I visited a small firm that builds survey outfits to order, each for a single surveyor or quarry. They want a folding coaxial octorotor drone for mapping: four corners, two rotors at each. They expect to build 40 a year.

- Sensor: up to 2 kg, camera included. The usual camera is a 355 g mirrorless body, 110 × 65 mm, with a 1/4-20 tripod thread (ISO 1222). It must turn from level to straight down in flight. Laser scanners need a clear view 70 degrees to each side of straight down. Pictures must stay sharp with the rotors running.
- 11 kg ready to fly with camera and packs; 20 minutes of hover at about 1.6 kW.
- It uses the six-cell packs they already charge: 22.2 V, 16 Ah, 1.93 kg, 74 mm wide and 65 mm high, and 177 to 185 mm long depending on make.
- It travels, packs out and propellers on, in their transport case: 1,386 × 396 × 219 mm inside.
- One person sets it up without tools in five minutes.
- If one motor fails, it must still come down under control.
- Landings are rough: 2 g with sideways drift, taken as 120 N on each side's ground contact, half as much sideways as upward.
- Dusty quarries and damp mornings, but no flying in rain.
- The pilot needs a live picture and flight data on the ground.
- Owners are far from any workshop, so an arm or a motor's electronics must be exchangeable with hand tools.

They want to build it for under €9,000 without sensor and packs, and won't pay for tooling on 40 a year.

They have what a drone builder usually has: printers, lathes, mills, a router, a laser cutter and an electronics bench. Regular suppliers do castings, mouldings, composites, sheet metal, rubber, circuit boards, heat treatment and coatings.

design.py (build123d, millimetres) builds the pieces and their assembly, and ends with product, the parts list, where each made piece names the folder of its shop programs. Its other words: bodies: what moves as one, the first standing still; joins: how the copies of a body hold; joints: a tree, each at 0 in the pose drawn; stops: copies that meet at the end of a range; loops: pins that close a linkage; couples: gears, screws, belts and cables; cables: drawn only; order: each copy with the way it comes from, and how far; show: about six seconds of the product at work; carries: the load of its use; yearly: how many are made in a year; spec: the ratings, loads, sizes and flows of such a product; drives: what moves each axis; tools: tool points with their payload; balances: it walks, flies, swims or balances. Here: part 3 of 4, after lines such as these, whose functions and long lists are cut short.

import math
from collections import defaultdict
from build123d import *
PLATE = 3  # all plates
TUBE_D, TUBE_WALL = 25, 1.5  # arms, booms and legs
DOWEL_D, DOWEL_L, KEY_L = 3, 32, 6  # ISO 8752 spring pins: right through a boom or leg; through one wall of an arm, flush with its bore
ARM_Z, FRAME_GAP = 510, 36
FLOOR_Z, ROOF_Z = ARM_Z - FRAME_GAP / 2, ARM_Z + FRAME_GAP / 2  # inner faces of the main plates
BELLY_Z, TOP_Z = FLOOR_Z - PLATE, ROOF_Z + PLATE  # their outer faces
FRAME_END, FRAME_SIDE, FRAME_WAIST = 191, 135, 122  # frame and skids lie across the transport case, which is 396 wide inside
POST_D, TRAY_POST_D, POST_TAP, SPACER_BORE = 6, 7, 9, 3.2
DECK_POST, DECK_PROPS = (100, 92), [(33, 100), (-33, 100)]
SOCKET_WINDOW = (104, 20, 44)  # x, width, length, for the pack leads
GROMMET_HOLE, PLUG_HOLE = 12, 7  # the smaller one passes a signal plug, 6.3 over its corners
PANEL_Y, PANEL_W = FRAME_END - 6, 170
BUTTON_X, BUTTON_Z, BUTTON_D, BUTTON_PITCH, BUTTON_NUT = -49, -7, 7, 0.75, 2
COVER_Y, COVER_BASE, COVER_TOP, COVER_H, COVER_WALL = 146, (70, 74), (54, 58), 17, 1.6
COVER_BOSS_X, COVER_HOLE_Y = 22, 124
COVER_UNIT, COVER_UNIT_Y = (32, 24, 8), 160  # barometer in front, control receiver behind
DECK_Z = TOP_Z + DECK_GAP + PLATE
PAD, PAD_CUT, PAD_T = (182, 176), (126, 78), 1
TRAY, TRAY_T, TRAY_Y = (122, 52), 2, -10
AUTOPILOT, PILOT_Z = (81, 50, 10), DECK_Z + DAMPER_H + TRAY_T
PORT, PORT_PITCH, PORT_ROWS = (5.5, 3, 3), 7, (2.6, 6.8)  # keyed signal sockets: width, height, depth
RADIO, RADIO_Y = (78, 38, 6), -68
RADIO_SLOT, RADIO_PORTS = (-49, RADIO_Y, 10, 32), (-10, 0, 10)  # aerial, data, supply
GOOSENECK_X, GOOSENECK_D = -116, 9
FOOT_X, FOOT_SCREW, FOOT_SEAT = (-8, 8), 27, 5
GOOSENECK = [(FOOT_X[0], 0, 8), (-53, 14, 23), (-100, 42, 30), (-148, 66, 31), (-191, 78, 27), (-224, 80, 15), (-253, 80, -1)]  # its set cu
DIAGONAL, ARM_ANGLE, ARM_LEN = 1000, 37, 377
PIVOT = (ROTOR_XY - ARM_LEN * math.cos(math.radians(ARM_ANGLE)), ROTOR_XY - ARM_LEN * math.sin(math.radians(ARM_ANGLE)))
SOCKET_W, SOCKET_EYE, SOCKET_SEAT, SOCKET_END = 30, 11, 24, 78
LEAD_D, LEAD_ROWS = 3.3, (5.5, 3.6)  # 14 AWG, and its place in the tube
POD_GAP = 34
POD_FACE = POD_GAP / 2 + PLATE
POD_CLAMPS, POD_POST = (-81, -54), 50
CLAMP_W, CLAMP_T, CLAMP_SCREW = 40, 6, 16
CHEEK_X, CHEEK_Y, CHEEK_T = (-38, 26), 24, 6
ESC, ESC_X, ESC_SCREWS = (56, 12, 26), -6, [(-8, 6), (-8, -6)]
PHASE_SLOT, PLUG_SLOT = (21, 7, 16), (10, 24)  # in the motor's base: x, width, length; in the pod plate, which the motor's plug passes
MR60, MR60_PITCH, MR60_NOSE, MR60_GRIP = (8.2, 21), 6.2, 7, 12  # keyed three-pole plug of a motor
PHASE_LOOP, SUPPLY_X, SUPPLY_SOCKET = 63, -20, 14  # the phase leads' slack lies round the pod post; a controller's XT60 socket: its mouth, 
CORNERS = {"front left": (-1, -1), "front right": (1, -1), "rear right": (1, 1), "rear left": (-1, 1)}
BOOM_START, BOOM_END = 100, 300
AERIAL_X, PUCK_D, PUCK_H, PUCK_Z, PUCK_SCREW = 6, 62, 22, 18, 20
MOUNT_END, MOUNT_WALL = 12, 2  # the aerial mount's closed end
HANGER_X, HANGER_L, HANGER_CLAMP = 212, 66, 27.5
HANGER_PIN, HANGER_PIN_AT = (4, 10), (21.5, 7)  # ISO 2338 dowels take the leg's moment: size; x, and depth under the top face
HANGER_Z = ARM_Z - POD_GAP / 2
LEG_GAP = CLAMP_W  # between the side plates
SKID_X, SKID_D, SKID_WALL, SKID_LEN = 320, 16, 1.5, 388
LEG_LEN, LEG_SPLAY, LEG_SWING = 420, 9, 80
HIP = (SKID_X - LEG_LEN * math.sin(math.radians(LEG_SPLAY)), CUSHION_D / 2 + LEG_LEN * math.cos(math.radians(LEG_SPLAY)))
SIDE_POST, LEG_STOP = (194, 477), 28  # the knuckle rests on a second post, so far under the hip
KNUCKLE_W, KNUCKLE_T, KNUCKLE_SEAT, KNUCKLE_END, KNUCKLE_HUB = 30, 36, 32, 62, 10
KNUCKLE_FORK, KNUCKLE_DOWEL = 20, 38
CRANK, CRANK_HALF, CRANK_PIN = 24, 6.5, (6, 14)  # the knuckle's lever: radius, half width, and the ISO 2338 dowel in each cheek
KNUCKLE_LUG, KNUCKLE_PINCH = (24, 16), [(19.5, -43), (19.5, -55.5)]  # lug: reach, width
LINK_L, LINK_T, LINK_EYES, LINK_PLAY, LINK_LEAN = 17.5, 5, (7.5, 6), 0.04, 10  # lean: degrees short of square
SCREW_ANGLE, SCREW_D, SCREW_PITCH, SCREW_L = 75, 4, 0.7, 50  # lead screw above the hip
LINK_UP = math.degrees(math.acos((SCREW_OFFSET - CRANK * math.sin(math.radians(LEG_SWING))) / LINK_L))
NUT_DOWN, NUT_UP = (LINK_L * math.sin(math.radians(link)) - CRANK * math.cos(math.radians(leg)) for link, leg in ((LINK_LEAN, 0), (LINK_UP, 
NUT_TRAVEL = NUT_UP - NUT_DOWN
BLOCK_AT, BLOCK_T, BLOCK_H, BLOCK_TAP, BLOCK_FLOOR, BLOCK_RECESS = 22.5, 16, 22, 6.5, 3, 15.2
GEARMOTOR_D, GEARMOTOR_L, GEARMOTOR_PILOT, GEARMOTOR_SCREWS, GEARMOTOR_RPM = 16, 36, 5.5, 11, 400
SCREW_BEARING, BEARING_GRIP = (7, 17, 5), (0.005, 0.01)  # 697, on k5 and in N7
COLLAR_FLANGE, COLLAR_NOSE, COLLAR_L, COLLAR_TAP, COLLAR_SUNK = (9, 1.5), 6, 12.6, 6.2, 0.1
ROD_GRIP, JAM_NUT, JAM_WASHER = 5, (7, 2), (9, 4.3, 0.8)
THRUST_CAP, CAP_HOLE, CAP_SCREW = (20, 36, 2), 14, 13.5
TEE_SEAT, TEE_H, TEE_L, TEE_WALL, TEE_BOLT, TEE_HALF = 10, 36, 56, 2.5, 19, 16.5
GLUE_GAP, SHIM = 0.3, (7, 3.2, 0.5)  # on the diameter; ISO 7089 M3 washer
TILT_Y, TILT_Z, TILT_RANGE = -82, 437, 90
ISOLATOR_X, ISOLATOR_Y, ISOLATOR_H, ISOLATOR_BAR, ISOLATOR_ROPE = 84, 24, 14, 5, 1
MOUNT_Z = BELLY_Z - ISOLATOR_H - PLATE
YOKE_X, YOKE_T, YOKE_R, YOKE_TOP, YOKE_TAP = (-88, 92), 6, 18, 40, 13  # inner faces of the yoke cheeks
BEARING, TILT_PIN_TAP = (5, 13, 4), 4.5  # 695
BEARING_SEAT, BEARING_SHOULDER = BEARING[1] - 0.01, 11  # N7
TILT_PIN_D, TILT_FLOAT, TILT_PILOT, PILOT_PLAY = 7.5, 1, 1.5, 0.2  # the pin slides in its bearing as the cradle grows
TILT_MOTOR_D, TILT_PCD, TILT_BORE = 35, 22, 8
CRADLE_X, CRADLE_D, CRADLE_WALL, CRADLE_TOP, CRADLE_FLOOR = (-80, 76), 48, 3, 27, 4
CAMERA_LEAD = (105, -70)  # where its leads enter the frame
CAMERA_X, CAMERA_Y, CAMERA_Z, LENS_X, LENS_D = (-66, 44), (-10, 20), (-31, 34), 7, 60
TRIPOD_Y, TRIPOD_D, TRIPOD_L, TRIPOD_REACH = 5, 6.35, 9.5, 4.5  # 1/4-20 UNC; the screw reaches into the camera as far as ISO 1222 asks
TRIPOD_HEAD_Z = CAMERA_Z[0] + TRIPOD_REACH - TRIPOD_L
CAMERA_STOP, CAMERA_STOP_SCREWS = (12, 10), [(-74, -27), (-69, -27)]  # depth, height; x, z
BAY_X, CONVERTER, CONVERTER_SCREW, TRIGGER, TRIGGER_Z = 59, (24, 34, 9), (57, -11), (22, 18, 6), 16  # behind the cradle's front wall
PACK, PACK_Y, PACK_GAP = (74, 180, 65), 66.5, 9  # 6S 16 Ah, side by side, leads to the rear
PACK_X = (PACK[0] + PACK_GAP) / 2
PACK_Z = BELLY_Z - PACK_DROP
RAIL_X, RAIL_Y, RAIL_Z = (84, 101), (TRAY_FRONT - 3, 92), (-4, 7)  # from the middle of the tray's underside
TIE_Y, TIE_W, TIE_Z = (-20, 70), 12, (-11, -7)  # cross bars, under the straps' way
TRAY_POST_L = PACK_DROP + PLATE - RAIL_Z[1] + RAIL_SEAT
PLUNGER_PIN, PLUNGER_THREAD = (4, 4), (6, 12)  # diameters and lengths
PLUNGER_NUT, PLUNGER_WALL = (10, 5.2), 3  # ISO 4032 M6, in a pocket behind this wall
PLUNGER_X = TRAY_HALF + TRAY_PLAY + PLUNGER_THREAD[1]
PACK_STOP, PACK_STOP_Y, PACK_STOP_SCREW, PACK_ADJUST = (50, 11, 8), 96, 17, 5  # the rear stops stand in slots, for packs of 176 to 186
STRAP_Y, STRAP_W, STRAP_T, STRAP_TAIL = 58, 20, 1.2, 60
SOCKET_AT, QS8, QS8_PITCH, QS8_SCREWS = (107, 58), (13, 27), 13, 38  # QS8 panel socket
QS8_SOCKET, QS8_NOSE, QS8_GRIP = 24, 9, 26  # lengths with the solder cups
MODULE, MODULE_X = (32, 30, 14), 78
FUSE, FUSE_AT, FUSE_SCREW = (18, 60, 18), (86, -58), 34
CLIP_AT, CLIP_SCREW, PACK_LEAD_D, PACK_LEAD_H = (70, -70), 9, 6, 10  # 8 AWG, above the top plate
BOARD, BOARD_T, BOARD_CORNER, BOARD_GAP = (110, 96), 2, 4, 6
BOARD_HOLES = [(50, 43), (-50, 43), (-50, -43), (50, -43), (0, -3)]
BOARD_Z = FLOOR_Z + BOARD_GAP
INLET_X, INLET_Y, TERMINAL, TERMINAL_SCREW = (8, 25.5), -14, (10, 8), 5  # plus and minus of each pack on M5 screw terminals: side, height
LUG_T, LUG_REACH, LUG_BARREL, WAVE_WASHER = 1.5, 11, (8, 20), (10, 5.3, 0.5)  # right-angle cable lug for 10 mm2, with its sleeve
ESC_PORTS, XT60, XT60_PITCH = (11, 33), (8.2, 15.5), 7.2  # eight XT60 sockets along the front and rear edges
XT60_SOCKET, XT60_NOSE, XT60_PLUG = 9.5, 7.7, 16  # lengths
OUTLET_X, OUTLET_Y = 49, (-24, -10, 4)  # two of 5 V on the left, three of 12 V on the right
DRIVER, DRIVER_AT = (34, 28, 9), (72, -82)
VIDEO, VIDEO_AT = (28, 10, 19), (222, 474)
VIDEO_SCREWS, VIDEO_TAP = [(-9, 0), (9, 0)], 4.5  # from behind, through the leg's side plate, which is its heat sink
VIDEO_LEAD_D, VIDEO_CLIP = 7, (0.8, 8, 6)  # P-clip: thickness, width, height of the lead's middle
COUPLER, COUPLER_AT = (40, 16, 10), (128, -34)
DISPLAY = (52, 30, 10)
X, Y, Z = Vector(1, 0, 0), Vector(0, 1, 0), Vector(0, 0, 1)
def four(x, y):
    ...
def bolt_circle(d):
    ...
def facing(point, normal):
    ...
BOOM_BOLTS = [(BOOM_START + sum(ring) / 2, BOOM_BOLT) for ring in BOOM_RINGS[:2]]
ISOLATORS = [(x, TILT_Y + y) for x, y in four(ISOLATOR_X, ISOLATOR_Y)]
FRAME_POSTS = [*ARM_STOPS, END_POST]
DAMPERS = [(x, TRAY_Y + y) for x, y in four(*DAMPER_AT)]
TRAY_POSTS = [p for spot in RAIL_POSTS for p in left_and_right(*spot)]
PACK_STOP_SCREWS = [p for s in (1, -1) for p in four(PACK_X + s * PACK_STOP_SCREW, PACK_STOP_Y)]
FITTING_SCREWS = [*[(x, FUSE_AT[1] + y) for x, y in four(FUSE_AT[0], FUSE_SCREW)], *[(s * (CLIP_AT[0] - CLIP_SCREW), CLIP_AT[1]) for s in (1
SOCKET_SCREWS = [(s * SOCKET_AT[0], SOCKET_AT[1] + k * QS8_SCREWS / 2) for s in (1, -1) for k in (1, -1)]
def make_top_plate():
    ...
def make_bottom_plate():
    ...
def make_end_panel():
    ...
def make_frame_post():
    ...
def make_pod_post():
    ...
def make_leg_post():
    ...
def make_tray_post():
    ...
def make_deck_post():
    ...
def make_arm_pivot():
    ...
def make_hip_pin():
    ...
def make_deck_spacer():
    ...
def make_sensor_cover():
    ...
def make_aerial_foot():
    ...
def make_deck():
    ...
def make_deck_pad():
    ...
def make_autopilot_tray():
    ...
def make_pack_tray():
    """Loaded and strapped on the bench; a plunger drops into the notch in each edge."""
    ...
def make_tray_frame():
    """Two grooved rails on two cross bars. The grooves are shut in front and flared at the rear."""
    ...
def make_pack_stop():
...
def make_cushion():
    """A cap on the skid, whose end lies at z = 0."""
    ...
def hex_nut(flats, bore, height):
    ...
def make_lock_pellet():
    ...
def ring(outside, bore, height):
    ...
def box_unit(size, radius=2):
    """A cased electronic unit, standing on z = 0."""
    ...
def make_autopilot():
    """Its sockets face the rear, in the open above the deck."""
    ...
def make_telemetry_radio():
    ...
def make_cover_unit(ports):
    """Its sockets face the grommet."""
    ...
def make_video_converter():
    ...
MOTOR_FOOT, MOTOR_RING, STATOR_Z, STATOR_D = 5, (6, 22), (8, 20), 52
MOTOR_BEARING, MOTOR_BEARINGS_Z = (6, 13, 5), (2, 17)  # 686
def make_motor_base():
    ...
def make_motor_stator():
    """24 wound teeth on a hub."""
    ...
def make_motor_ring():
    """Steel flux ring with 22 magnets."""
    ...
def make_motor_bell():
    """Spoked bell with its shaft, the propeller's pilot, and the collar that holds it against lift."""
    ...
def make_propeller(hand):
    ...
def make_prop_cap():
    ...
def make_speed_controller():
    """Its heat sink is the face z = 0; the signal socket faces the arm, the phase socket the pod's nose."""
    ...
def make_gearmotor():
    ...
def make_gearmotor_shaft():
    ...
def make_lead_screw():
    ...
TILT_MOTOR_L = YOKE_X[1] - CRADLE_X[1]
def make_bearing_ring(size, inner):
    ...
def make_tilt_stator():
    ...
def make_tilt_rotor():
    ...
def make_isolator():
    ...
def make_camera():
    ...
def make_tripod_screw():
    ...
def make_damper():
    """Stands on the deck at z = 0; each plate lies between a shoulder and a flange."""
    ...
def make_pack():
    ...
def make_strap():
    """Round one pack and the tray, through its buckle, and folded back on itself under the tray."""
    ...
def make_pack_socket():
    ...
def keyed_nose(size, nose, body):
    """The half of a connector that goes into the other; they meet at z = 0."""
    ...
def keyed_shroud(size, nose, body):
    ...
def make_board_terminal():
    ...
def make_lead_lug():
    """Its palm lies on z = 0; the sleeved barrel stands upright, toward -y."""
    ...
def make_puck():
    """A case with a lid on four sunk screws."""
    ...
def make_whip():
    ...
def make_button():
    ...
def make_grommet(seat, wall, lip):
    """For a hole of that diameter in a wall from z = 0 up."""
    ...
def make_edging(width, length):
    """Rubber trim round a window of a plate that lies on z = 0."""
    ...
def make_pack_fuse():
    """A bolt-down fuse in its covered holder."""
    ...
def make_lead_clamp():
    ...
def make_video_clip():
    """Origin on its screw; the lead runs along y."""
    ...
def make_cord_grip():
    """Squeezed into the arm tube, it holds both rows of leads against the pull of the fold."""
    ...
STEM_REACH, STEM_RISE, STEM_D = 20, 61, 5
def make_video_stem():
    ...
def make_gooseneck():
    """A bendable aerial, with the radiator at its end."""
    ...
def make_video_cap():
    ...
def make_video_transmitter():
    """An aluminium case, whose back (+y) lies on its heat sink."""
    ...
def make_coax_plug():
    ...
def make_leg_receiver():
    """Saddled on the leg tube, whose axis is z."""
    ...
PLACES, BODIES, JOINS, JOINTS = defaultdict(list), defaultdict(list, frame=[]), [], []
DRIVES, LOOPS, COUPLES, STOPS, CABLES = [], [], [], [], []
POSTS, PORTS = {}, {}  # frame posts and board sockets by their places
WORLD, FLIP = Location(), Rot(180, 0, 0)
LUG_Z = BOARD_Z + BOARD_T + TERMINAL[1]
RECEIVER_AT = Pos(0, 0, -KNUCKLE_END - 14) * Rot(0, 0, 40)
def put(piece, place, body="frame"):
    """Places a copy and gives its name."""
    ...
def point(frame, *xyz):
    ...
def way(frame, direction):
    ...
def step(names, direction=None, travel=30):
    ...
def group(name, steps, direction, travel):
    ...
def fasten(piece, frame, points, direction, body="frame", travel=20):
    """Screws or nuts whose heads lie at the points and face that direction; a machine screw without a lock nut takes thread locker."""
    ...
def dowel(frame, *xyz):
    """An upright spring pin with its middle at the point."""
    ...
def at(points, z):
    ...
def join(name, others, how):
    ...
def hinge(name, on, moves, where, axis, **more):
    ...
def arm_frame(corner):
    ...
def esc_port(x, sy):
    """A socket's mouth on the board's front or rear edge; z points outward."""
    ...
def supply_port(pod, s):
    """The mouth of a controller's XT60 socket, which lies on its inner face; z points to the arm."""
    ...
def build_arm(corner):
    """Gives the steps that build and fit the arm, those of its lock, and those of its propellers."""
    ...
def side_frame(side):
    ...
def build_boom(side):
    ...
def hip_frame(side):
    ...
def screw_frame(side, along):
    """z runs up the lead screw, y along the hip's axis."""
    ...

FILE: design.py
def build_leg(side, boom):
    frame, hip, leg, nut_body, spindle = side_frame(side), hip_frame(side), f"{side} leg", f"{side} nut", f"{side} lead screw"
    foot, across, down, link_body = hip * Pos(0, 0, -LEG_LEN), way(frame, Y), way(hip, -Z), f"{side} links"
    knuckle, shaft = put("Leg knuckle", hip, leg), put("Leg tube", hip * Pos(0, 0, -KNUCKLE_SEAT) * FLIP, leg)
    bushes = [put("Hip bush", hip * facing((0, s * KNUCKLE_T / 2, 0), s * Y), leg) for s in (1, -1)]
    leg_pin, skid = put("Spring pin", hip * facing((0, -DOWEL_L / 2, -KNUCKLE_DOWEL), Y), leg), put("Skid tube", foot * facing((0, -SKID_LEN / 2, 0), Y), leg)
    tee = put("Skid tee", foot, leg)
    cushions = [put("Skid cushion", foot * facing((0, s * SKID_LEN / 2, 0), -s * Y), leg) for s in (1, -1)]
    strut = [step(knuckle), step(bushes[0], across), step(bushes[1], -across), step(shaft, down, 40), step(leg_pin, across, 40),
             fasten("Cap screw M3x16", hip, [(x, -KNUCKLE_LUG[1] / 2, z) for x, z in KNUCKLE_PINCH], -Y, leg), step(tee, down), step(skid, across, SKID_LEN),
             *[fasten("Washer M3", foot, [(s * TEE_HALF, 0, TEE_BOLT)], s * X, leg) for s in (-1, 1)],
             fasten("Cap screw M3x40", foot, [(-TEE_HALF - SHIM[2], 0, TEE_BOLT)], -X, leg, 45), fasten("Lock nut M3", foot, [(TEE_HALF + SHIM[2], 0, TEE_BOLT)], X, leg),
             step(cushions[0], across, 35), step(cushions[1], -across, 35)]
    join(knuckle, [*bushes, leg_pin], "press")
    join(shaft, knuckle, "clamp")
    join(tee, [shaft, skid], "glue")  # epoxy
    join(skid, cushions, "press")
    if side == "left":
        receiver = put("Remote receiver", hip * RECEIVER_AT, leg)
        join(receiver, shaft, "glue")  # foam tape
        strut.append(step(receiver, way(hip * RECEIVER_AT, X)))

    base, seat, nut_place = screw_frame(side, BLOCK_AT), screw_frame(side, BLOCK_AT + BLOCK_T), screw_frame(side, NUT_DOWN)
    up = way(seat, Z)
    motor, rotor, housing = put("Retract motor", seat), put("Retract motor shaft", seat, spindle), put("Motor block", base)
    outer, inner = put("Screw bearing outer", base), put("Screw bearing inner", base, spindle)
    collar, screw = put("Thrust collar", base * Pos(0, 0, COLLAR_SUNK), spindle), put("Lead screw", base * Pos(0, 0, ROD_GRIP), spindle)
    nut = put("Retract nut", nut_place * Location(Plane((0, 0, 0), Z, Y)), nut_body)
    links = [put("Retract link", nut_place * Rot(0, -LINK_LEAN, 0) * Location(Plane((0, s * LINK_Y, 0), X, s * Y)), link_body) for s in (1, -1)]
    crank_pins = [put("Crank pin", hip * facing((CRANK_AT[0], s * KNUCKLE_T / 2, CRANK_AT[1]), -s * Y), leg) for s in (1, -1)]
    join(knuckle, crank_pins, "press")
    join(collar, screw, "glue")  # thread locker, under the jam nut
    join(inner, collar, "press")
    join(outer, housing, "press")
    linkage = [*group(f"{side} linkage", [step(nut), step(links[0], across), step(links[1], -across)], way(nut_place, X), 30), step(crank_pins[0], across), step(crank_pins[1], -across)]
    journal = [step(collar), step([outer, inner], -up, 10), step(screw, -up, 10), fasten("Washer M4", base, [(0, 0, 0)], -Z, spindle, SCREW_L), fasten("Jam nut M4", base, [(0, 0, -JAM_WASHER[2])], -Z, spindle, SCREW_L)]
    drive = [step(housing), step([motor, rotor], up, 15), fasten("Cap screw M2x6", base, at(GEARMOTOR_HOLES, BLOCK_T - BLOCK_FLOOR), -Z), *group(f"{side} spindle", journal, -up, 20),
             step(put("Thrust cap", base * Pos(0, 0, -THRUST_CAP[2])), -up, SCREW_L), fasten("Screw M3x8", base, at(CAP_SCREWS, -THRUST_CAP[2]), -Z)]
    plates = [put("Leg side plate", frame * Location(Plane((HIP[0], y, HIP[1]), X, -Y))) for y in (LEG_GAP / 2 + PLATE, -LEG_GAP / 2)]
    pin = put("Hip pin", frame * facing((HIP[0], -LEG_GAP / 2, HIP[1]), Y))
    block = put("Hanger block", frame * Pos(HANGER_X, 0, HANGER_Z))
    pegs = {s: [put("Hanger dowel", frame * facing((x, s * (LEG_GAP / 2 + PLATE), z), -s * Y)) for x, z in HANGER_PINS] for s in (1, -1)}
    join(block, pegs[1] + pegs[-1], "press")
    posts = [put("Leg post", frame * facing((x, -LEG_GAP / 2, z), Y)) for x, z in (STOP_POST, SIDE_POST)]

    def side_screws(s, clipped=None):
        y = s * (LEG_GAP / 2 + PLATE)
        spots = [(x, y + s * VIDEO_CLIP[0] * ((x, z) == clipped), z) for x, z in (*HANGER_SCREWS, *BLOCK_SCREWS, STOP_POST, SIDE_POST)]
        return [fasten("Bright screw M3x10", frame, spots, s * Y), fasten("Screw M4x10", frame, [(HIP[0], y, HIP[1])], s * Y)]

    hanger = group(f"{side} hanger", [step(block), step(pegs[1], across, 15), step(pegs[-1], -across, 15)], -across, 50)
    steps = [*strut, step(pin, across, 45), *linkage, *group(f"{side} retract drive", drive, up, 30), step(plates[0], across), step(posts, -across, 50), *hanger, *side_screws(1)]
    if side == "right":
        face = -LEG_GAP / 2 - PLATE
        seat, (x, z) = Pos(VIDEO_AT[0], face - VIDEO[1] / 2, VIDEO_AT[1]), BLOCK_SCREWS[1]
        transmitter, outlet = put("Video transmitter", seat), seat * Pos(-VIDEO[0] / 2, 0, 0)
        aerial = [put("Video aerial stem", outlet), put("Video aerial cap", outlet * Pos(-STEM_REACH, 0, STEM_RISE))]
        plug = put("Coax plug", seat * facing((VIDEO[0] / 2, 0, -1), X))
        join(transmitter, aerial[0], "solder")  # an SMA coupling nut
        cooled = [step(plates[1]), step([transmitter, plug], -Y), fasten("Screw M3x6", seat, [(a, VIDEO[1] / 2 + PLATE, b) for a, b in VIDEO_SCREWS], Y)]  # on thermal paste
        steps += [*group("transmitter on its plate", cooled, -Y, 30), step(put("Video lead clip", Location(Plane((x, face, z), X, -Y))), -Y), *side_screws(-1, (x, z))]
        last = [step(aerial, -Y, 40)]
    else:
        steps += [step(plates[1], -across), *side_screws(-1)]
        last = []
    clamps = [[put("Tube clamp", frame * Location(Plane((HANGER_X + k * HANGER_CLAMP, 0, ARM_Z), s * Y, X))) for k in (1, -1)] for s in (-1, 1)]
    join(boom, clamps[0] + clamps[1], "clamp")
    boom_pins = [dowel(frame, BOOM_START + x, 0, ARM_Z) for x in HANGER_DOWELS]
    for boom_pin, halves in zip(boom_pins, zip(*clamps)):
        join(boom_pin, halves, "press")
    top = frame * Pos(HANGER_X, 0, ARM_Z + POD_GAP / 2)

    hinge(leg, "frame", leg, hip.position, -across, range=[0, LEG_SWING])
    JOINTS.append({"name": nut_body, "type": "slide", "on": "frame", "moves": nut_body, "at": list(nut_place.position), "axis": list(up), "range": [0, NUT_TRAVEL]})
    hinge(spindle, "frame", spindle, screw_frame(side, BLOCK_AT).position, -up)
    COUPLES.append({"follows": spindle, "drive": nut_body, "ratio": 360 / SCREW_PITCH, "between": [screw, nut]})
    hinge(link_body, nut_body, link_body, nut_place.position, -across, range=[0, LINK_UP - LINK_LEAN])
    LOOPS.append({"between": [link_body, leg], "at": list(point(hip, CRANK_AT[0], 0, CRANK_AT[1])), "axis": list(across)})
    STOPS.extend([{"joint": nut_body, "at": 0, "between": [knuckle, posts[0]]}, {"joint": nut_body, "at": NUT_TRAVEL, "between": [nut, plates[0]]}])
    # The thread takes 0.44 N mm a newton at a friction of 0.15, so the motor's 0.05 and 0.1 N m give these; raising the leg asks 26 N at most.
    DRIVES.append({"joint": nut_body, "by": [motor, rotor], "rated": 110, "peak": 220, "speed": GEARMOTOR_RPM * SCREW_PITCH / 60})
    return [step(clamps[0], -Z), step(clamps[1], Z), step(boom_pins, Z, 40), *group(f"{side} landing gear", steps, -Z, 40), step(put("Hanger plate", top), Z),
            fasten("Cap screw M3x45", top, at(four(HANGER_CLAMP, CLAMP_SCREW), PLATE), Z, travel=50), *last]


TILT = Pos(0, TILT_Y, TILT_Z)


def build_camera_mount():
    left, right = (TILT * Location(Plane((x, 0, 0), s * Y, s * X)) for x, s in zip(YOKE_X, (1, -1)))
    cradle, stator, rotor = put("Camera cradle", TILT, "camera"), put("Tilt stator", right), put("Tilt rotor", right, "camera")
    pin, cheek = put("Tilt pin", TILT * facing((CRADLE_X[0] + TILT_PILOT, 0, 0), -X), "camera"), put("Yoke cheek", left)
    outer, inner = put("Tilt bearing outer", left * Pos(0, 0, -BEARING[2])), put("Tilt bearing inner", left * Pos(0, 0, -BEARING[2]), "camera")
    join(outer, cheek, "press")
    hinge("camera tilt", "frame", "camera", TILT.position, X, range=[0, TILT_RANGE])
    DRIVES.append({"joint": "camera tilt", "by": [stator, rotor], "rated": 0.05, "peak": 0.08, "speed": 120})
    plate = Pos(0, TILT_Y, MOUNT_Z)
    wall, front = TILT * Location(Plane((BAY_X, CRADLE_WALL - CRADLE_D / 2, 0), X, Y)), -CRADLE_D / 2
    converter, trigger = put("Video converter", wall * Pos(0, -CAMERA_Z[0] - CONVERTER[1] / 2), "camera"), put("Shutter trigger", wall * Pos(0, -TRIGGER_Z), "camera")
    join(trigger, cradle, "glue")  # foam tape
    fittings = [step([converter, trigger, put("Camera stop", TILT, "camera")], Z, 65), fasten("Bright screw M3x6", TILT, [(CONVERTER_SCREW[0], front, CONVERTER_SCREW[1])], -Y, "camera"),
                fasten("Small tapping screw", TILT, [(x, front, z) for x, z in CAMERA_STOP_SCREWS], -Y, "camera")]
    motor_cheek = [step(put("Yoke cheek", right)), step(put("Yoke grommet", right * Pos(0, 0, -YOKE_T)), X, 10)]
    steps = [step(cradle), step(pin, -X), fasten("Screw M3x6", TILT, [(CRADLE_X[0] + CRADLE_WALL + TILT_PILOT, 0, 0)], X, "camera"), step([stator, rotor], X),
             fasten("Screw M3x8", right, at(bolt_circle(TILT_PCD), TILT_MOTOR_L + CRADLE_WALL), Z, "camera"), *fittings, *group("right yoke cheek", motor_cheek, X, 20), fasten("Bright screw M3x10", right, at(bolt_circle(TILT_PCD), -YOKE_T), -Z),
             *group("left yoke cheek", [step(cheek), step([outer, inner], X)], -X, 20), step(put("Mount plate", plate), Z), fasten("Screw M3x8", plate, at(YOKE_SCREWS, PLATE), Z)]
    return [*group("camera mount", steps, -Z, 40), fasten("Screw M3x8", WORLD, at(ISOLATORS, MOUNT_Z), -Z)]


def fit_camera():
    return [step(put("Camera", TILT, "camera"), -Y, 150), step(put("Tripod screw", TILT * facing((LENS_X, TRIPOD_Y, TRIPOD_HEAD_Z), -Z), "camera"), -Z)]


def build_bottom():
    plate, posts = put("Bottom plate", Pos(0, 0, BELLY_Z)), [p for spot in (DECK_POST, *FRAME_POSTS) for p in four(*spot)]
    drivers = [put(name, Pos(s * DRIVER_AT[0], DRIVER_AT[1], FLOOR_Z)) for name, s in (("Tilt driver", 1), ("Retract driver", -1))]
    join(plate, drivers, "glue")  # foam tape
    POSTS.update({p: put("Frame post", Pos(*p, FLOOR_Z)) for p in posts})
    return [step(plate), step(put("Frame grommet", Pos(*CAMERA_LEAD, BELLY_Z)), Z, 10), step([*POSTS.values()] + [put("Arm pivot", Pos(*p, FLOOR_Z)) for p in four(*PIVOT)], Z, 40),
            step([put("Pack socket", Pos(s * SOCKET_AT[0], SOCKET_AT[1], FLOOR_Z)) for s in (1, -1)] + drivers, Z),
            fasten("Screw M3x8", WORLD, at(posts + SOCKET_SCREWS, BELLY_Z), -Z), fasten("Screw M4x10", WORLD, at(four(*PIVOT), BELLY_Z), -Z),
            step([put("Tray post", Pos(*p, BELLY_Z - TRAY_POST_L)) for p in TRAY_POSTS] + [put("Isolator", Pos(*p, BELLY_Z - ISOLATOR_H)) for p in ISOLATORS], -Z), fasten("Screw M3x8", WORLD, at(TRAY_POSTS + ISOLATORS, FLOOR_Z), Z)]


def fit_board():
    """It goes in, with its sockets and terminals soldered on, while the frame is open."""
    board, inlets = put("Power board", Pos(0, 0, BOARD_Z)), [put("Board terminal", Pos(*p, BOARD_Z + BOARD_T)) for p in INLETS]
    PORTS.update({(sx * x, sy): put("Motor socket", esc_port(sx * x, sy)) for sx, sy in CORNERS.values() for x in ESC_PORTS})
    join(board, [*inlets, *PORTS.values()], "solder")
    return [step([put("Board spacer", Pos(*p, FLOOR_Z)) for p in BOARD_HOLES], Z, 45), *group("power board", [step(board), step([*inlets, *PORTS.values()], Z)], Z, 50),
            fasten("Screw M3x16", WORLD, at(BOARD_HOLES, BELLY_Z), -Z), fasten("Lock nut M3", WORLD, at(BOARD_HOLES, BOARD_Z + BOARD_T), Z)]


def build_top():
    """End panels, top plate with its fuses and power modules, the covers, and the deck."""
    front, rear = (Location(Plane((0, s * (PANEL_Y - PLATE / 2), ARM_Z), -s * X, s * Y)) for s in (-1, 1))
    panel, display, button = put("End panel", front), put("Pack display", front * FLIP), put("Safety button", front * Pos(BUTTON_X, BUTTON_Z, PLATE))
    back, monitor = put("End panel", rear), put("Cell monitor", rear * FLIP)
    join(panel, display, "glue")
    join(back, monitor, "glue")
    plate, coupler = put("Top plate", Pos(0, 0, ROOF_Z)), put("Video coupler", Pos(*COUPLER_AT, TOP_Z))
    units = [put(name, Rot(0, 0, turn) * Pos(0, COVER_UNIT_Y, TOP_Z)) for name, turn in (("Control receiver", 0), ("Barometer", 180))]
    modules = [put("Power module", Pos(s * MODULE_X, 0, TOP_Z)) for s in (1, -1)]
    join(plate, [*units, *modules, coupler], "glue")  # foam tape
    trim = [*[put("Socket edging", Pos(s * SOCKET_WINDOW[0], SOCKET_AT[1], ROOF_Z)) for s in (1, -1)], *[put("Frame grommet", Pos(0, s * COVER_HOLE_Y, ROOF_Z)) for s in (1, -1)]]
    fuses, foot = [put("Pack fuse", Pos(s * FUSE_AT[0], FUSE_AT[1], TOP_Z)) for s in (1, -1)], put("Aerial foot", Pos(GOOSENECK_X, 0, TOP_Z))
    clamps = [put("Lead clamp", Pos(s * CLIP_AT[0], CLIP_AT[1], TOP_Z) * Rot(0, 0, 90 - 90 * s)) for s in (1, -1)]
    aerial = put("Telemetry aerial", Pos(GOOSENECK_X, 0, TOP_Z))
    join(aerial, foot, "glue")
    lid = [step(plate), step(trim, Z, 10), step([*units, *modules, coupler, *fuses, *clamps, *[put("Deck post", Pos(*p, TOP_Z)) for p in DECK_PROPS]], Z),
           *group("telemetry aerial", [step(foot), step(aerial, -X, 20)], Z, 30), fasten("Cap screw M3x12", WORLD, at(FITTING_SCREWS, TOP_Z + PLATE), Z),
           fasten("Lock nut M3", WORLD, at(FITTING_SCREWS, ROOF_Z), -Z), fasten("Screw M3x8", WORLD, at(DECK_PROPS, ROOF_Z), -Z)]
    lugs = [step([put("Lead lug", Pos(*p, LUG_Z)) for p in INLETS], Z), fasten("Wave washer M5", WORLD, at(INLETS, LUG_Z + LUG_T), Z), fasten("Screw M5x8", WORLD, at(INLETS, LUG_Z + LUG_T + WAVE_WASHER[2]), Z)]
    deck, pad = put("Deck", Pos(0, 0, DECK_Z - PLATE)), put("Deck pad", Pos(0, 0, DECK_Z))
    tray, autopilot = put("Autopilot tray", Pos(0, TRAY_Y, PILOT_Z - TRAY_T)), put("Autopilot", Pos(0, TRAY_Y, PILOT_Z))
    radio = put("Telemetry radio", Pos(0, RADIO_Y, DECK_Z + PAD_T))
    join(pad, [deck, radio], "glue")
    join(tray, autopilot, "glue")  # foam tape
    avionics = [step(deck), step(pad, Z), step([put("Damper", Pos(*p, DECK_Z)) for p in DAMPERS], Z), step(tray, Z), step([autopilot, radio], Z)]
    bolts = [p for spot in BOOM_BOLTS for p in four(*spot)]
    return [*group("front panel", [step(panel), step(display, Y), step(button, -Y), fasten("Button nut", front, [(BUTTON_X, BUTTON_Z, 0)], -Z)], Z, 45), *group("rear panel", [step(back), step(monitor, -Y)], Z, 45), *group("top plate", lid, Z, 30),
            fasten("Cap screw M3x8", WORLD, at([p for spot in FRAME_POSTS for p in four(*spot)], TOP_Z), Z), fasten("Screw M4x10", WORLD, at(four(*PIVOT), TOP_Z), Z),
            fasten("Cap screw M3x50", WORLD, at(bolts, TOP_Z), Z, travel=55), fasten("Lock nut M3", WORLD, at(bolts, BELLY_Z), -Z), *lugs,
            step([put("Sensor cover", Pos(0, s * COVER_Y, TOP_Z)) for s in (1, -1)], Z), fasten("Tapping screw", WORLD, at(four(COVER_BOSS_X, COVER_Y), ROOF_Z), -Z, travel=55),
            step([put("Deck spacer", Pos(*p, TOP_Z)) for p in four(*DECK_POST)], Z), *group("deck", avionics, Z, 30),
            fasten("Cap screw M3x35", WORLD, at(four(*DECK_POST), DECK_Z), Z, travel=40), fasten("Cap screw M3x8", WORLD, at(DECK_PROPS, DECK_Z), Z)]


def build_packs():
    """The packs are strapped to their tray on the bench; it slides into its frame from the rear, and is locked and plugged in."""
    under = Pos(0, PACK_Y, PACK_Z - PLATE)
    frame, tray = put("Tray frame", under), put("Pack tray", under)
    seats = {s: under * facing((s * PLUNGER_X, TIE_Y[1], PLATE / 2), s * X) for s in (1, -1)}
    nuts = [put("Nut M6", Pos(s * (PLUNGER_X - PLUNGER_WALL), PACK_Y + TIE_Y[1], PACK_Z - PLATE / 2) * Rot(0, -90 * s, 0)) for s in seats]
    loaded = [step(tray), step([put("Pack stop", under * Pos(x, y, PLATE) * Rot(0, 0, 180 * (y < 0))) for x, y in four(PACK_X, PACK_STOP_Y)], Z),
              fasten("Tapping screw", under, at(PACK_STOP_SCREWS, 0), -Z)]
    locked = []
    for k, s in enumerate((1, -1), 1):
        pack, plug = put("Pack", Pos(s * PACK_X, PACK_Y, PACK_Z)), put("Pack plug", Pos(s * SOCKET_AT[0], SOCKET_AT[1], BELLY_Z - 3))
        straps = [put("Pack strap", Pos(s * PACK_X, PACK_Y + y, PACK_Z) * Rot(0, 0, 90 - 90 * s)) for y in (STRAP_Y, -STRAP_Y)]
        for strap in straps:
            join(strap, [pack, tray], "tie")  # closed by hook and loop
        join(plug, f"Pack socket-{k}", "press")  # held by its spring contacts and pulled by hand
        loaded += [step(pack, Z), {"put": straps, "in_place": "wound"}]
        locked += [step(put("Tray plunger", seats[s]), s * X), step(plug, -Z, 15)]
    return [*group("tray frame", [step(frame), step(nuts, Z, 15)], -Z, 30), fasten("Screw M3x16", WORLD, at(TRAY_POSTS, PACK_Z - PLATE + RAIL_Z[0]), -Z),
            *group("pack tray", loaded, Y, PACK[1] + 60), *locked]


ORDER = build_bottom() + fit_board()
ARMS = [build_arm(corner) for corner in CORNERS]
BOOMS = {side: build_boom(side) for side in ("right", "left")}
ORDER += [s for arm in ARMS for s in arm[0]] + [s for steps, _ in BOOMS.values() for s in steps] + build_top() + [s for arm in ARMS for s in arm[1]]
ORDER += [s for side, (_, boom) in BOOMS.items() for s in build_leg(side, boom)] + build_camera_mount() + build_packs() + fit_camera() + [s for arm in ARMS for s in arm[2]]

# ================================================================ cables
# Rails
#   22.2 V, 70 A in hover, 240 A peak: two packs in parallel, 120 A peak each, through 150 A QS8 anti-spark plugs, 8 AWG leads, a power module and a 125 A fuse each, to lugs on the M5 terminals of the power board.
#     Pulling the pack plugs isolates everything.
#   5 V 3 A twice, one from each power module: the autopilot alone, which changes over by itself if one fails. Receivers, barometer, pucks and trigger hang on its current-limited ports.
#   12 V 3 A from the power board: tilt driver, retract driver, and through the video coupler the converter and the transmitter.
#   5 V 3 A from the power board: telemetry radio and display.
# Loads and inputs
#   8 rotor motors, 30 A peak each: three phase leads with a keyed MR60 plug to a 60 A speed controller in the pod; their loop lets the pod's plate be held clear while they are plugged in.
#     Its 14 AWG pair has an XT60 plug at each end, in the pod and behind a 40 A fuse of its own on the board; its signal lead goes to the autopilot.
#   2 retract motors, 1 A each: a pair and an encoder lead to the retract driver, which counts the turns, seats the leg slowly with 40 N, and reports a leg that stops short; link and lead screw are the brake.
#   Tilt motor and encoder, 0.5 A: one lead to the tilt driver.
#   Camera: a short HDMI lead to the converter and a remote lead to the shutter trigger, both in the cradle. Their two thin leads have 5 x 3 mm plugs, which pass the tilt motor's hollow shaft:
#     composite video and 12 V to the video coupler; shutter and exposure feedback to the autopilot.
#   Compasses: in the two pucks at the boom ends, away from the main current, which the power modules measure for the autopilot.
#   Cell monitor: a balance lead from each pack, and a lead to the autopilot, which shows the volts on the display, turns home at 3.5 V a cell and lands at 3.3.
#   Safety button: to the autopilot, which gives the speed controllers no pulses until it is pressed, and none again when it or the transmitter's switch stops them.
RED, BLACK_LEAD, GREY = "#d8261c rubber", "black rubber", "#77777a rubber"


def on(body, frame, *points):
    return [(body, point(frame, *p)) for p in points]


def fixed(*points):
    return on("frame", WORLD, *points)


def cable(d, finish, corners):
    """A lead along straight runs, with every corner rounded."""
    spots = [p for _, p in corners]
    runs = [b - a for a, b in zip(spots, spots[1:])]
    needs = [0, *[4 * d * math.tan(math.radians(a.get_angle(b)) / 2) for a, b in zip(runs, runs[1:])], 0]
    shares = [min(1, 0.98 * run.length / (a + b or 1)) for run, a, b in zip(runs, needs, needs[1:])]
    through = [(corners[0][0], spots[0], runs[0])]
    for k in range(1, len(runs)):
        cut = needs[k] * min(shares[k - 1:k + 1])
        through += [(corners[k][0], spots[k] + s * cut * run.normalized(), run) for s, run in ((-1, runs[k - 1]), (1, runs[k]))]
    through.append((corners[-1][0], spots[-1], runs[-1]))
    kept = [t for k, t in enumerate(through) if k in (0, len(through) - 1) or min((t[1] - through[k - 1][1]).length, (t[1] - spots[-1]).length) > 1]
    CABLES.append({"d": d, "finish": finish, "through": [[body, [round(v, 2) for v in p], [round(v, 3) for v in run.normalized()]] for body, p, run in kept]})


def pair(corners):
    """Plus and minus of a small load, side by side."""
    ends = {k: (corners[k][1] - corners[near][1]).normalized() for k, near in ((0, 1), (len(corners) - 1, -2))}
    for s, colour in ((-1, RED), (1, BLACK_LEAD)):
        aside = Vector(math.copysign(1.25, corners[0][1].X), 0.9, 0) * s
        cable(1.6, colour, [(body, p + aside - (ends[k] * aside.dot(ends[k]) if k in ends else Vector())) for k, (body, p) in enumerate(corners)])


OUTLET_Z, DRIVER_Z = BOARD_Z + BOARD_T + 7, FLOOR_Z + DRIVER[2]
DUCT_Z, CROSS_Z, OVER_Z = ROOF_Z - 6, ROOF_Z - 9, TOP_Z + 7  # leads along the frame, across it, and above the top plate
DISPLAY_Y = PANEL_Y - PLATE / 2 - DISPLAY[2]


def from_autopilot(k, row, z=DUCT_Z):
    """Out of a socket and down through the deck."""
    x, face, high = k * PORT_PITCH, TRAY_Y + AUTOPILOT[1] / 2, PILOT_Z + PORT_ROWS[row]
    return fixed((x, face - PORT[2], high), (x, face + 8 + 6 * row, high), (x, face + 8 + 6 * row, z))


def forward(k):
    """From the lower row of sockets, side by side past the pack leads' lugs."""
    x = k and math.copysign(30.5 + 2.5 * abs(k), k)
    return from_autopilot(k, 0) + fixed(*[(x, y, DUCT_Z) for y in ((0, -44) if k else (-44,))])


def wire_arm(corner):
    arm, root, (sx, sy) = f"arm {corner}", arm_frame(corner), CORNERS[corner]
    pod, hand, middle, end = root * Pos(ARM_LEN, 0, 0), sx * sy, CHEEK_Y - ESC[1] / 2, ESC_X - ESC[0] / 2
    for k, s in enumerate((1, -1)):
        y, port, supply = LEAD_ROWS[0] * s * hand, esc_port(sx * ESC_PORTS[k], sy), supply_port(pod, s * hand)

        def inside(x, z):
            return on(arm, pod, (x, y, z)) + on(arm, root, (SOCKET_SEAT + 2, y, z), (2, -hand * (8.5 + 4 * k), z))

        for pole, colour in ((-1, RED), (1, BLACK_LEAD)):
            pin = pole * XT60_PITCH / 2
            cable(LEAD_D, colour, on(arm, supply, (0, pin, XT60_PLUG), (0, pin, XT60_PLUG + 4)) + inside(end - 16, -pole * LEAD_ROWS[1]) + on("frame", port, *[(0, pin, XT60_PLUG + z) for z in (14, 0)]))
            cable(LEAD_D, colour, on(arm, supply, (0, pin, -SUPPLY_SOCKET), (0, pin, -SUPPLY_SOCKET - 8), (s * hand * XT60[0] / 2, pin, -SUPPLY_SOCKET - 15)))
        signal = forward(sx * (2 + k)) if sy < 0 else from_autopilot(sx * (2 + k), 1)
        cable(2, GREY, on(arm, pod, *[(end + x, s * hand * middle, 0) for x in (PORT[2], -7)]) + inside(end - 10, 0) + fixed((sx * (38 + 8 * k), sy * 84, DUCT_Z)) + signal[::-1])
        x, back = PHASE_SLOT[0], ESC_X + ESC[0] / 2 + MR60_GRIP
        for n in (1, 0, -1):
            lane, high = 4.3 * n, 7 + 4 * n
            loop = [(x, lane, POD_FACE + STATOR_Z[0] - 2.5), (x, lane, high), (POD_POST - 6, -6.5, high), (PHASE_LOOP, -6.5, high), (PHASE_LOOP, middle - 2, high), (back + 6, middle, n * MR60_PITCH), (back, middle, n * MR60_PITCH)]
            cable(LEAD_D, BLACK_LEAD, on(arm, pod * (WORLD if s > 0 else FLIP), *loop))


def wire_packs():
    (x, y), over, high, rear = SOCKET_AT, TOP_Z + PACK_LEAD_H, DECK_Z - PLATE - 6, PACK_Y + PACK[1] / 2
    for s in (1, -1):
        for pole, colour, front, back, z, low in ((-1, RED, -108, FUSE_AT[0], high - 1, PACK_Z + 22), (1, BLACK_LEAD, -100, CLIP_AT[0], over - 2, PACK_Z + 29)):
            pin, lane, barrel = y + pole * QS8_PITCH / 2, s * INLET_X[pole > 0], INLET_Y - LUG_REACH
            cable(PACK_LEAD_D, colour, fixed((s * 58, rear, low), (s * 58, rear + 24, low), (s * x, rear + 24, low), (s * x, pin, low), (s * x, pin, BELLY_Z - 3 - QS8_GRIP)))
            cable(PACK_LEAD_D, colour, fixed((s * x, pin, BELLY_Z - 3 + QS8_SOCKET), (s * x, pin, over), (s * back, 27, over), (s * back, MODULE[1] / 2, over)))
            loop = fixed((s * back, front, z), (lane, front, over), (lane, barrel - 34, high), (lane, barrel, high), (lane, barrel, LUG_Z + LUG_BARREL[1]))
            if colour == RED:
                cable(PACK_LEAD_D, colour, fixed((s * back, -MODULE[1] / 2, over), (s * back, FUSE_AT[1] + FUSE[1] / 2, over)))
                cable(PACK_LEAD_D, colour, fixed((s * back, FUSE_AT[1] - FUSE[1] / 2, TOP_Z + 13)) + loop)
            else:
                cable(PACK_LEAD_D, colour, fixed((s * back, -MODULE[1] / 2, over), (s * back, CLIP_AT[1] - 4, over)) + loop)
        cable(3, GREY, fixed((s * 16, rear, PACK_Z + 42), (s * 16, FRAME_END + 14, PACK_Z + 42), (s * 16, FRAME_END + 14, ARM_Z), (s * 16, PANEL_Y - PLATE / 2, ARM_Z)))
        cable(2.5, GREY, from_autopilot(5 * s, 1, OVER_Z) + fixed((s * 50, 6, OVER_Z), (s * (MODULE_X - MODULE[0] / 2), 6, OVER_Z)))


def outlet(s, k, z=CROSS_Z - 1):
    return fixed((s * OUTLET_X, OUTLET_Y[k], OUTLET_Z), (s * OUTLET_X, OUTLET_Y[k], z))


def to_driver(s, dx, dy=0, z=CROSS_Z - 1):
    x, y = s * (DRIVER_AT[0] + dx), DRIVER_AT[1] + dy
    return fixed((x, y, z), (x, y, DRIVER_Z))


def to_radio(k, z=OVER_Z):
    """Up through the deck's slot and into the radio's end."""
    x, y, high = RADIO_SLOT[0], RADIO_Y + RADIO_PORTS[k], DECK_Z + PAD_T + RADIO[2] / 2
    return fixed((x, y, z), (x, y, high), (PORT[2] - RADIO[0] / 2, y, high))


def to_cover(s, x, dx, dy, z=DUCT_Z):
    """Up through the grommet and into the unit under the cover."""
    y, high = s * (COVER_HOLE_Y + dy), TOP_Z + COVER_UNIT[2] / 2
    return fixed((dx, y, z), (dx, y, high + 3), (x, s * (COVER_UNIT_Y - COVER_UNIT[1] / 2 - 6), high), (x, s * (COVER_UNIT_Y - COVER_UNIT[1] / 2 + PORT[2]), high))

def wire_avionics():
    tip, coupler_y = BOOM_END + AERIAL_X, COUPLER_AT[1] - COUPLER[1] / 2
    cable(2.5, BLACK_LEAD, outlet(-1, 1, OVER_Z + 2) + fixed((-43, -40, OVER_Z + 2)) + to_radio(2, OVER_Z + 2))
    pair(outlet(-1, 0) + fixed((-46, -52, CROSS_Z - 1), (-14, -96, CROSS_Z), (-14, -150, ARM_Z), (-14, -DISPLAY_Y, ARM_Z)))
    pair(outlet(1, 1) + fixed((64, -40, CROSS_Z - 1)) + to_driver(1, -4, 6))
    pair(outlet(1, 0, CROSS_Z - 4) + fixed((48, -44, CROSS_Z - 4), (-54, -54, CROSS_Z - 4)) + to_driver(-1, -10, 6, CROSS_Z - 1))
    pair(outlet(1, 2) + fixed((76, -32, CROSS_Z - 1), (100, -50, CROSS_Z - 1), (102, -58, TOP_Z + 6), (112, -66, TOP_Z + 9), (130, -62, TOP_Z + 5), (130, coupler_y, TOP_Z + 5)))
    cable(2, GREY, forward(0) + to_cover(-1, 0, 0, 0))
    cable(2, GREY, forward(1) + fixed((12, -110, DUCT_Z), (12, -150, ARM_Z), (12, -DISPLAY_Y, ARM_Z)))
    cable(2, GREY, forward(-1) + fixed((-26, -100, DUCT_Z), (-26, -146, ARM_Z + 6), (BUTTON_X, -162, ARM_Z + BUTTON_Z), (BUTTON_X, 10 - PLATE / 2 - PANEL_Y, ARM_Z + BUTTON_Z)))
    cable(2, GREY, forward(-5)[:-1] + fixed((-43, -28, DUCT_Z), (-54, -48, OVER_Z - 2)) + to_radio(1, OVER_Z - 2))
    cable(2, GREY, from_autopilot(1, 1) + fixed((12, 110, DUCT_Z), (12, 150, ARM_Z), (12, DISPLAY_Y, ARM_Z)))
    cable(2, GREY, from_autopilot(0, 1) + to_cover(1, PORT_PITCH / 2, 0, -2.6))
    for s, side in ((1, "right"), (-1, "left")):
        frame = side_frame(side)
        cable(2, GREY, forward(4 * s) + to_driver(s, -10, -6, DUCT_Z))
        cable(3, BLACK_LEAD, on("frame", frame, (tip, 0, ARM_Z + PUCK_Z), (tip, 0, ARM_Z + 4), (tip - 30, -5, ARM_Z + 3), (90, -5, ARM_Z + 3)) + fixed((s * 56, 20, CROSS_Z - 1)) + from_autopilot(4 * s, 1, CROSS_Z)[::-1])
        cable(2, BLACK_LEAD, on("frame", frame, (tip, 0, ARM_Z - TUBE_D / 2 - 1), (tip, 0, ARM_Z - 4), (tip - 30, 5, ARM_Z - 3), (84, 5, ARM_Z - 3)) + fixed((s * 64, 36, CROSS_Z - 4), (s * 12, 92, CROSS_Z))
              + to_cover(1, s * 1.5 * PORT_PITCH, s * 2.6, 0, CROSS_Z))
        tail = [point(screw_frame("right", BLOCK_AT + BLOCK_T + GEARMOTOR_L), 0, 0, k) for k in (0, 8)]
        run = fixed((s * 152, -30, BELLY_Z - 10), (s * 138, -44, ARM_Z - 2), (s * 88, -62, ARM_Z + 4))
        lead = on("frame", frame, *tail, (166, 0, SIDE_POST[1] - 1)) + run + (fixed((-54, -62, ARM_Z + 4)) if s > 0 else []) + to_driver(-1, 5 - 5 * s, 6, ARM_Z + 4)
        pair(lead)
        cable(2, GREY, [(body, p + Vector(0, -4, -3 * (k < len(lead) - 1))) for k, (body, p) in enumerate(lead)])
    foot, above = TOP_Z + GOOSENECK[0][2], TOP_Z + MODULE[2] + 6
    cable(2, BLACK_LEAD, fixed((GOOSENECK_X + FOOT_SEAT, 0, foot), (-104, 0, foot), (-96, 0, above), (-58, 0, above), (-57, -66, OVER_Z + 6)) + to_radio(0, OVER_Z + 6))
    receiver = hip_frame("left") * RECEIVER_AT
    cable(1.5, RED, on("left leg", receiver, (TUBE_D / 2 + 3.5, 0, 0), (TUBE_D / 2 + 3.5, 0, 7), (40, 12, 22)) + fixed((-tip - 20, 0, ARM_Z - 30), (-tip - 14, 0, ARM_Z), (-tip + 4, 0, ARM_Z), (30 - tip, -5, ARM_Z + 2), (-84, -5, ARM_Z + 2),
                                                                                                                      (-72, 40, ARM_Z), (-30, 88, CROSS_Z - 1), (-8, 112, CROSS_Z - 3)) + to_cover(1, -PORT_PITCH / 2, 0, 2.6, CROSS_Z - 3))
    x, y = CAMERA_LEAD
    converter, trigger = (CRADLE_WALL - CRADLE_D / 2 + unit[2] for unit in (CONVERTER, TRIGGER))  # their rear faces
    cable(3, BLACK_LEAD, on("camera", TILT, (CAMERA_X[1], 6, -20), (BAY_X, 6, -20), (BAY_X, converter, -20)))
    cable(2, BLACK_LEAD, on("camera", TILT, (CAMERA_X[1], 0, TRIGGER_Z + 4), (BAY_X - 5, 0, TRIGGER_Z + 4), (BAY_X - 5, trigger, TRIGGER_Z + 4)))
    cable(2, BLACK_LEAD, on("camera", TILT, (BAY_X, converter, -1.2), (BAY_X, 1, -1.2)) + fixed((x + 2, TILT_Y + 1, TILT_Z - 1.2), (x, y + 2.4, BELLY_Z - 10), (x, y + 2.4, TOP_Z + 6), (114, -58, TOP_Z + 5), (114, coupler_y, TOP_Z + 5)))
    cable(2, GREY, on("camera", TILT, (BAY_X + 3, trigger, TRIGGER_Z), (BAY_X + 3, 1, TRIGGER_Z), (BAY_X + 3, 1, 1.2)) + fixed((x - 1, TILT_Y + 1, TILT_Z + 1.2), (x - 2, y - 1, BELLY_Z - 10), (x - 2, y - 1, DUCT_Z), (56, -52, DUCT_Z)) + forward(5)[::-1])
    cable(2, BLACK_LEAD, fixed((YOKE_X[1] + 2, TILT_Y - 2.8, TILT_Z), (x, TILT_Y - 2.8, TILT_Z), (x + 1, y - 2, BELLY_Z - 10), (x + 1, y - 2, CROSS_Z - 3)) + to_driver(1, 10, 0, CROSS_Z - 3))
    x, y = BLOCK_SCREWS[1][0] - CLIP_SCREW, -LEG_GAP / 2 - PLATE - VIDEO_CLIP[2]
    cable(VIDEO_LEAD_D, BLACK_LEAD, fixed((COUPLER_AT[0] + COUPLER[0] / 2, -34, TOP_Z + 5), (158, -34, TOP_Z + 7), (184, -33, 556), (228, -32, 544), (262, -32, 504), (304, -32, 436), (x, y, 418),
                                          (x, y, BLOCK_SCREWS[1][1] - VIDEO_CLIP[1] / 2), (x, y, VIDEO_AT[1] - VIDEO[2] / 2)))


for corner_name in CORNERS:
    wire_arm(corner_name)
wire_packs()
wire_avionics()


def copies(piece, shape):
    return [place * shape for place in PLACES[piece]]


if __name__ == "__main__":
    assembly = Compound(children=[
        *copies("Top plate", make_top_plate()),  # Top plate
        *copies("Bottom plate", make_bottom_plate()),  # Bottom plate
        *copies("End panel", make_end_panel()),  # End panel
        *copies("Frame post", make_frame_post()),  # Frame post
        *copies("Sensor cover", make_sensor_cover()),  # Sensor cover
        *copies("Aerial foot", make_aerial_foot()),  # Aerial foot
        *copies("Deck spacer", make_deck_spacer()),  # Deck spacer
        *copies("Deck post", make_deck_post()),  # Deck post
        *copies("Deck", make_deck()),  # Deck
        *copies("Deck pad", make_deck_pad()),  # Deck pad
        *copies("Autopilot tray", make_autopilot_tray()),  # Autopilot tray
        *copies("Power board", make_power_board()),  # Power board
        *copies("Arm pivot", make_arm_pivot()),  # Arm pivot
        *copies("Thrust washer", make_thrust_washer()),  # Thrust washer
        *copies("Arm socket", make_arm_socket()),  # Arm socket
        *copies("Lock screw", make_lock_screw()),  # Lock screw
        *copies("Lock lever", make_lock_lever()),  # Lock lever
        *copies("Arm tube", make_arm_tube()),  # Arm tube
        *copies("Tube clamp", make_tube_clamp()),  # Tube clamp
        *copies("Pod plate", make_pod_plate()),  # Pod plate
        *copies("Pod cheek", make_pod_cheek()),  # Pod cheek
        *copies("Pod post", make_pod_post()),  # Pod post
        *copies("Pod nose", make_pod_nose()),  # Pod nose
        *copies("Pod tail", make_pod_tail()),  # Pod tail
        *copies("Boom socket", make_boom_socket()),  # Boom socket
        *copies("Boom tube", make_boom_tube()),  # Boom tube
        *copies("Aerial mount", make_aerial_mount()),  # Aerial mount
        *copies("Hanger plate", make_hanger_plate()),  # Hanger plate
        *copies("Hanger block", make_hanger_block()),  # Hanger block
        *copies("Leg side plate", make_leg_side_plate()),  # Leg side plate
        *copies("Leg post", make_leg_post()),  # Leg post
        *copies("Hip pin", make_hip_pin()),  # Hip pin
        *copies("Hip bush", make_hip_bush()),  # Hip bush
        *copies("Leg knuckle", make_leg_knuckle()),  # Leg knuckle
        *copies("Retract nut", make_retract_nut()),  # Retract nut
        *copies("Retract link", make_retract_link()),  # Retract link
        *copies("Motor block", make_motor_block()),  # Motor block
        *copies("Thrust collar", make_thrust_collar()),  # Thrust collar
        *copies("Thrust cap", make_thrust_cap()),  # Thrust cap
        *copies("Leg tube", make_leg_tube()),  # Leg tube
        *copies("Skid tee", make_skid_tee()),  # Skid tee
        *copies("Skid tube", make_skid_tube()),  # Skid tube
        *copies("Mount plate", make_mount_plate()),  # Mount plate
        *copies("Yoke cheek", make_yoke_cheek()),  # Yoke cheek
        *copies("Tilt pin", make_tilt_pin()),  # Tilt pin
        *copies("Camera cradle", make_camera_cradle()),  # Camera cradle
        *copies("Camera stop", make_camera_stop()),  # Camera stop
        *copies("Tray post", make_tray_post()),  # Tray post
        *copies("Tray frame", make_tray_frame()),  # Tray frame
        *copies("Pack tray", make_pack_tray()),  # Pack tray
        *copies("Pack stop", make_pack_stop()),  # Pack stop
        *copies("Motor base", make_motor_base()),  # Motor base
        *copies("Motor stator", make_motor_stator()),  # Motor stator
        *copies("Motor bell", make_motor_bell()),  # Motor bell
        *copies("Speed controller", make_speed_controller()),  # Speed controller
        *copies("Lead screw", make_lead_screw()),  # Lead screw
        *copies("Tilt stator", make_tilt_stator()),  # Tilt stator
        *copies("Tilt rotor", make_tilt_rotor()),  # Tilt rotor
        *copies("Isolator", make_isolator()),  # Isolator
        *copies("Damper", make_damper()),  # Damper
        *copies("Camera", make_camera()),  # Camera
        *copies("Tripod screw", make_tripod_screw()),  # Tripod screw
        *copies("Pack", make_pack()),  # Pack
        *copies("Pack socket", make_pack_socket()),  # Pack socket
        *copies("Pack plug", keyed_nose(QS8, QS8_NOSE, QS8_GRIP)),  # Pack plug
        *copies("Lead lug", make_lead_lug()),  # Lead lug
        *copies("Board terminal", make_board_terminal()),  # Board terminal
        *copies("Controller socket", keyed_nose(XT60, XT60_NOSE, SUPPLY_SOCKET)),  # Controller socket
        *copies("Phase plug", keyed_nose(MR60, MR60_NOSE, MR60_GRIP)),  # Phase plug
        *copies("Motor socket", keyed_nose(XT60, XT60_NOSE, XT60_SOCKET)),  # Motor socket
        *copies("Motor plug", keyed_shroud(XT60, XT60_NOSE, XT60_PLUG)),  # Motor plug
        *copies("Power module", box_unit(MODULE)),  # Power module
        *copies("Video transmitter", make_video_transmitter()),  # Video transmitter
        *copies("Coax plug", make_coax_plug()),  # Coax plug
        *copies("Spring pin", make_spring_pin(DOWEL_L)),  # Spring pin
        *copies("Key pin", make_spring_pin(KEY_L)),  # Key pin
        *copies("Tray plunger", make_plunger()),  # Tray plunger
        *copies("Video lead clip", make_video_clip()),  # Video lead clip
        *copies("Lock pellet", make_lock_pellet()),  # Lock pellet
        *copies("Pack fuse", make_pack_fuse()),  # Pack fuse
        *copies("Lead clamp", make_lead_clamp()),  # Lead clamp
        *copies("Motor magnet ring", make_motor_ring()),  # Motor magnet ring
        *copies("Motor bearing", ring(MOTOR_BEARING[1], MOTOR_BEARING[0], MOTOR_BEARING[2])),  # Motor bearing
        *copies("Propeller CCW", make_propeller(1)),  # Propeller CCW
        *copies("Propeller CW", make_propeller(-1)),  # Propeller CW
        *copies("Propeller cap", make_prop_cap()),  # Propeller cap
        *copies("Retract motor", make_gearmotor()),  # Retract motor
        *copies("Retract motor shaft", make_gearmotor_shaft()),  # Retract motor shaft
        *copies("Tilt bearing outer", make_bearing_ring(BEARING, inner=False)),  # Tilt bearing outer
        *copies("Tilt bearing inner", make_bearing_ring(BEARING, inner=True)),  # Tilt bearing inner
        *copies("Screw bearing outer", make_bearing_ring(SCREW_BEARING, inner=False)),  # Screw bearing outer
        *copies("Screw bearing inner", make_bearing_ring(SCREW_BEARING, inner=True)),  # Screw bearing inner
        *copies("Pack strap", make_strap()),  # Pack strap
        *copies("Board spacer", ring(POST_D, 3.2, BOARD_GAP)),  # Board spacer
        *copies("Autopilot", make_autopilot()),  # Autopilot
        *copies("Telemetry radio", make_telemetry_radio()),  # Telemetry radio
        *copies("Control receiver", make_cover_unit(4)),  # Control receiver
        *copies("Remote receiver", make_leg_receiver()),  # Remote receiver
        *copies("Barometer", make_cover_unit(1)),  # Barometer
        *copies("Satellite aerial", make_puck()),  # Satellite aerial
        *copies("Radio whip", make_whip()),  # Radio whip
        *copies("Tilt driver", box_unit(DRIVER)),  # Tilt driver
        *copies("Retract driver", box_unit(DRIVER)),  # Retract driver
        *copies("Pack display", box_unit(DISPLAY)),  # Pack display
        *copies("Safety button", make_button()),  # Safety button
        *copies("Video coupler", box_unit(COUPLER)),  # Video coupler
        *copies("Video converter", make_video_converter()),  # Video converter
        *copies("Shutter trigger", box_unit(TRIGGER)),  # Shutter trigger
        *copies("Video aerial stem", make_video_stem()),  # Video aerial stem
        *copies("Video aerial cap", make_video_cap()),  # Video aerial cap
        *copies("Telemetry aerial", make_gooseneck()),  # Telemetry aerial
        *copies("Skid cushion", make_cushion()),  # Skid cushion
        *copies("Button nut", hex_nut(10, BUTTON_D, BUTTON_NUT)),  # Button nut
        *copies("Nut M6", hex_nut(PLUNGER_NUT[0], PLUNGER_THREAD[0], PLUNGER_NUT[1])),  # Nut M6
        *copies("Jam nut M4", hex_nut(JAM_NUT[0], SCREW_D, JAM_NUT[1])),  # Jam nut M4
        *copies("Washer M3", ring(*SHIM)),  # Washer M3
        *copies("Washer M4", ring(*JAM_WASHER)),  # Washer M4
        *copies("Wave washer M5", ring(*WAVE_WASHER)),  # Wave washer M5
        *copies("Hanger dowel", make_dowel(*HANGER_PIN)),  # Hanger dowel
        *copies("Crank pin", make_dowel(*CRANK_PIN)),  # Crank pin
        *copies("Socket edging", make_edging(*SOCKET_WINDOW[1:])),  # Socket edging
        *copies("Cell monitor", box_unit(DISPLAY)),  # Cell monitor
        *copies("Cord grip", make_cord_grip()),  # Cord grip
        *copies("Yoke grommet", make_grommet(BEARING_SHOULDER, YOKE_T - BEARING[2], 0.9)),  # Yoke grommet
        *copies("Boom grommet", make_grommet(PLUG_HOLE, MOUNT_WALL, 1.5)),  # Boom grommet
        *copies("Frame grommet", make_grommet(GROMMET_HOLE, PLATE, 2)),  # Frame grommet
        *copies("Lock nut M3", make_lock_nut()),  # Lock nut M3
        *copies("Tapping screw", make_screw("TAPPING", 2.9, 9.5)),  # Tapping screw
        *copies("Small tapping screw", make_screw("TAPPING", 2.2, 9.5)),  # Small tapping screw
        *copies("Bright screw M3x6", make_screw("ISO7380", 3, 6)),  # Bright screw M3x6
        *copies("Bright screw M3x10", make_screw("ISO7380", 3, 10)),  # Bright screw M3x10
        *copies("Cap screw M2x6", make_screw("ISO4762", 2, 6)),  # Cap screw M2x6
        *copies("Cap screw M3x12", make_screw("ISO4762", 3, 12)),  # Cap screw M3x12
        *copies("Cap screw M3x16", make_screw("ISO4762", 3, 16)),  # Cap screw M3x16
        *copies("Cap screw M3x25", make_screw("ISO4762", 3, 25)),  # Cap screw M3x25
        *copies("Cap screw M3x35", make_screw("ISO4762", 3, 35)),  # Cap screw M3x35
        *copies("Cap screw M3x40", make_screw("ISO4762", 3, 40)),  # Cap screw M3x40
        *copies("Cap screw M3x45", make_screw("ISO4762", 3, 45)),  # Cap screw M3x45
        *copies("Cap screw M3x50", make_screw("ISO4762", 3, 50)),  # Cap screw M3x50
        *copies("Cap screw M3x8", make_screw("ISO4762", 3, 8)),  # Cap screw M3x8
        *copies("Screw M3x6", make_screw("ISO7380", 3, 6)),  # Screw M3x6
        *copies("Screw M3x8", make_screw("ISO7380", 3, 8)),  # Screw M3x8
        *copies("Screw M3x16", make_screw("ISO7380", 3, 16)),  # Screw M3x16
        *copies("Screw M4x10", make_screw("ISO7380", 4, 10)),  # Screw M4x10
        *copies("Screw M5x8", make_screw("ISO7380", 5, 8)),  # Screw M5x8
    ])

CARBON, BLACK, BRIGHT, NYLON = "#2b2b2e plastic", "#202022 anodised aluminium", "aluminium", "#303033 plastic"
CARBON_GREY = "#2b2b2e anodised aluminium"
LAMINATE = "phenolic laminate"
ALLOY, STAINLESS = "aluminium 6061-T6", "stainless steel 303"
MOTOR = "brushless outer-rotor motor 5212, 340 rpm/V, 22.2 V 700 W"
RETRACT = f"geared DC motor 16 mm, 12 V 5 W, {GEARMOTOR_RPM} rpm, 0.05 N m rated and 0.1 peak, with Hall encoder, 3 mm shaft with two flats"
BALL_BEARING = "sealed stainless ball bearing 697, {} x {} x {}".format(*SCREW_BEARING)
TILT_MOTOR = "brushless gimbal motor 35 x 16, 12 V 6 W, hollow shaft, with encoder"
VIDEO_SENDER = "5.8 GHz video transmitter 12 V 3 W in an aluminium case, with SMA sockets"
VIDEO_AERIAL = "5.8 GHz cloverleaf aerial on a semi-rigid stem"


def made(name, material, finish, **more):
    return {name: {"folder": name.lower().replace(" ", "_"), "material": material, "finish": finish, **more}}


def bought(name, what, finish, grams=None, **more):
    return {name: {"bought": what, "finish": finish, **({"grams": grams} if grams else {}), **more}}
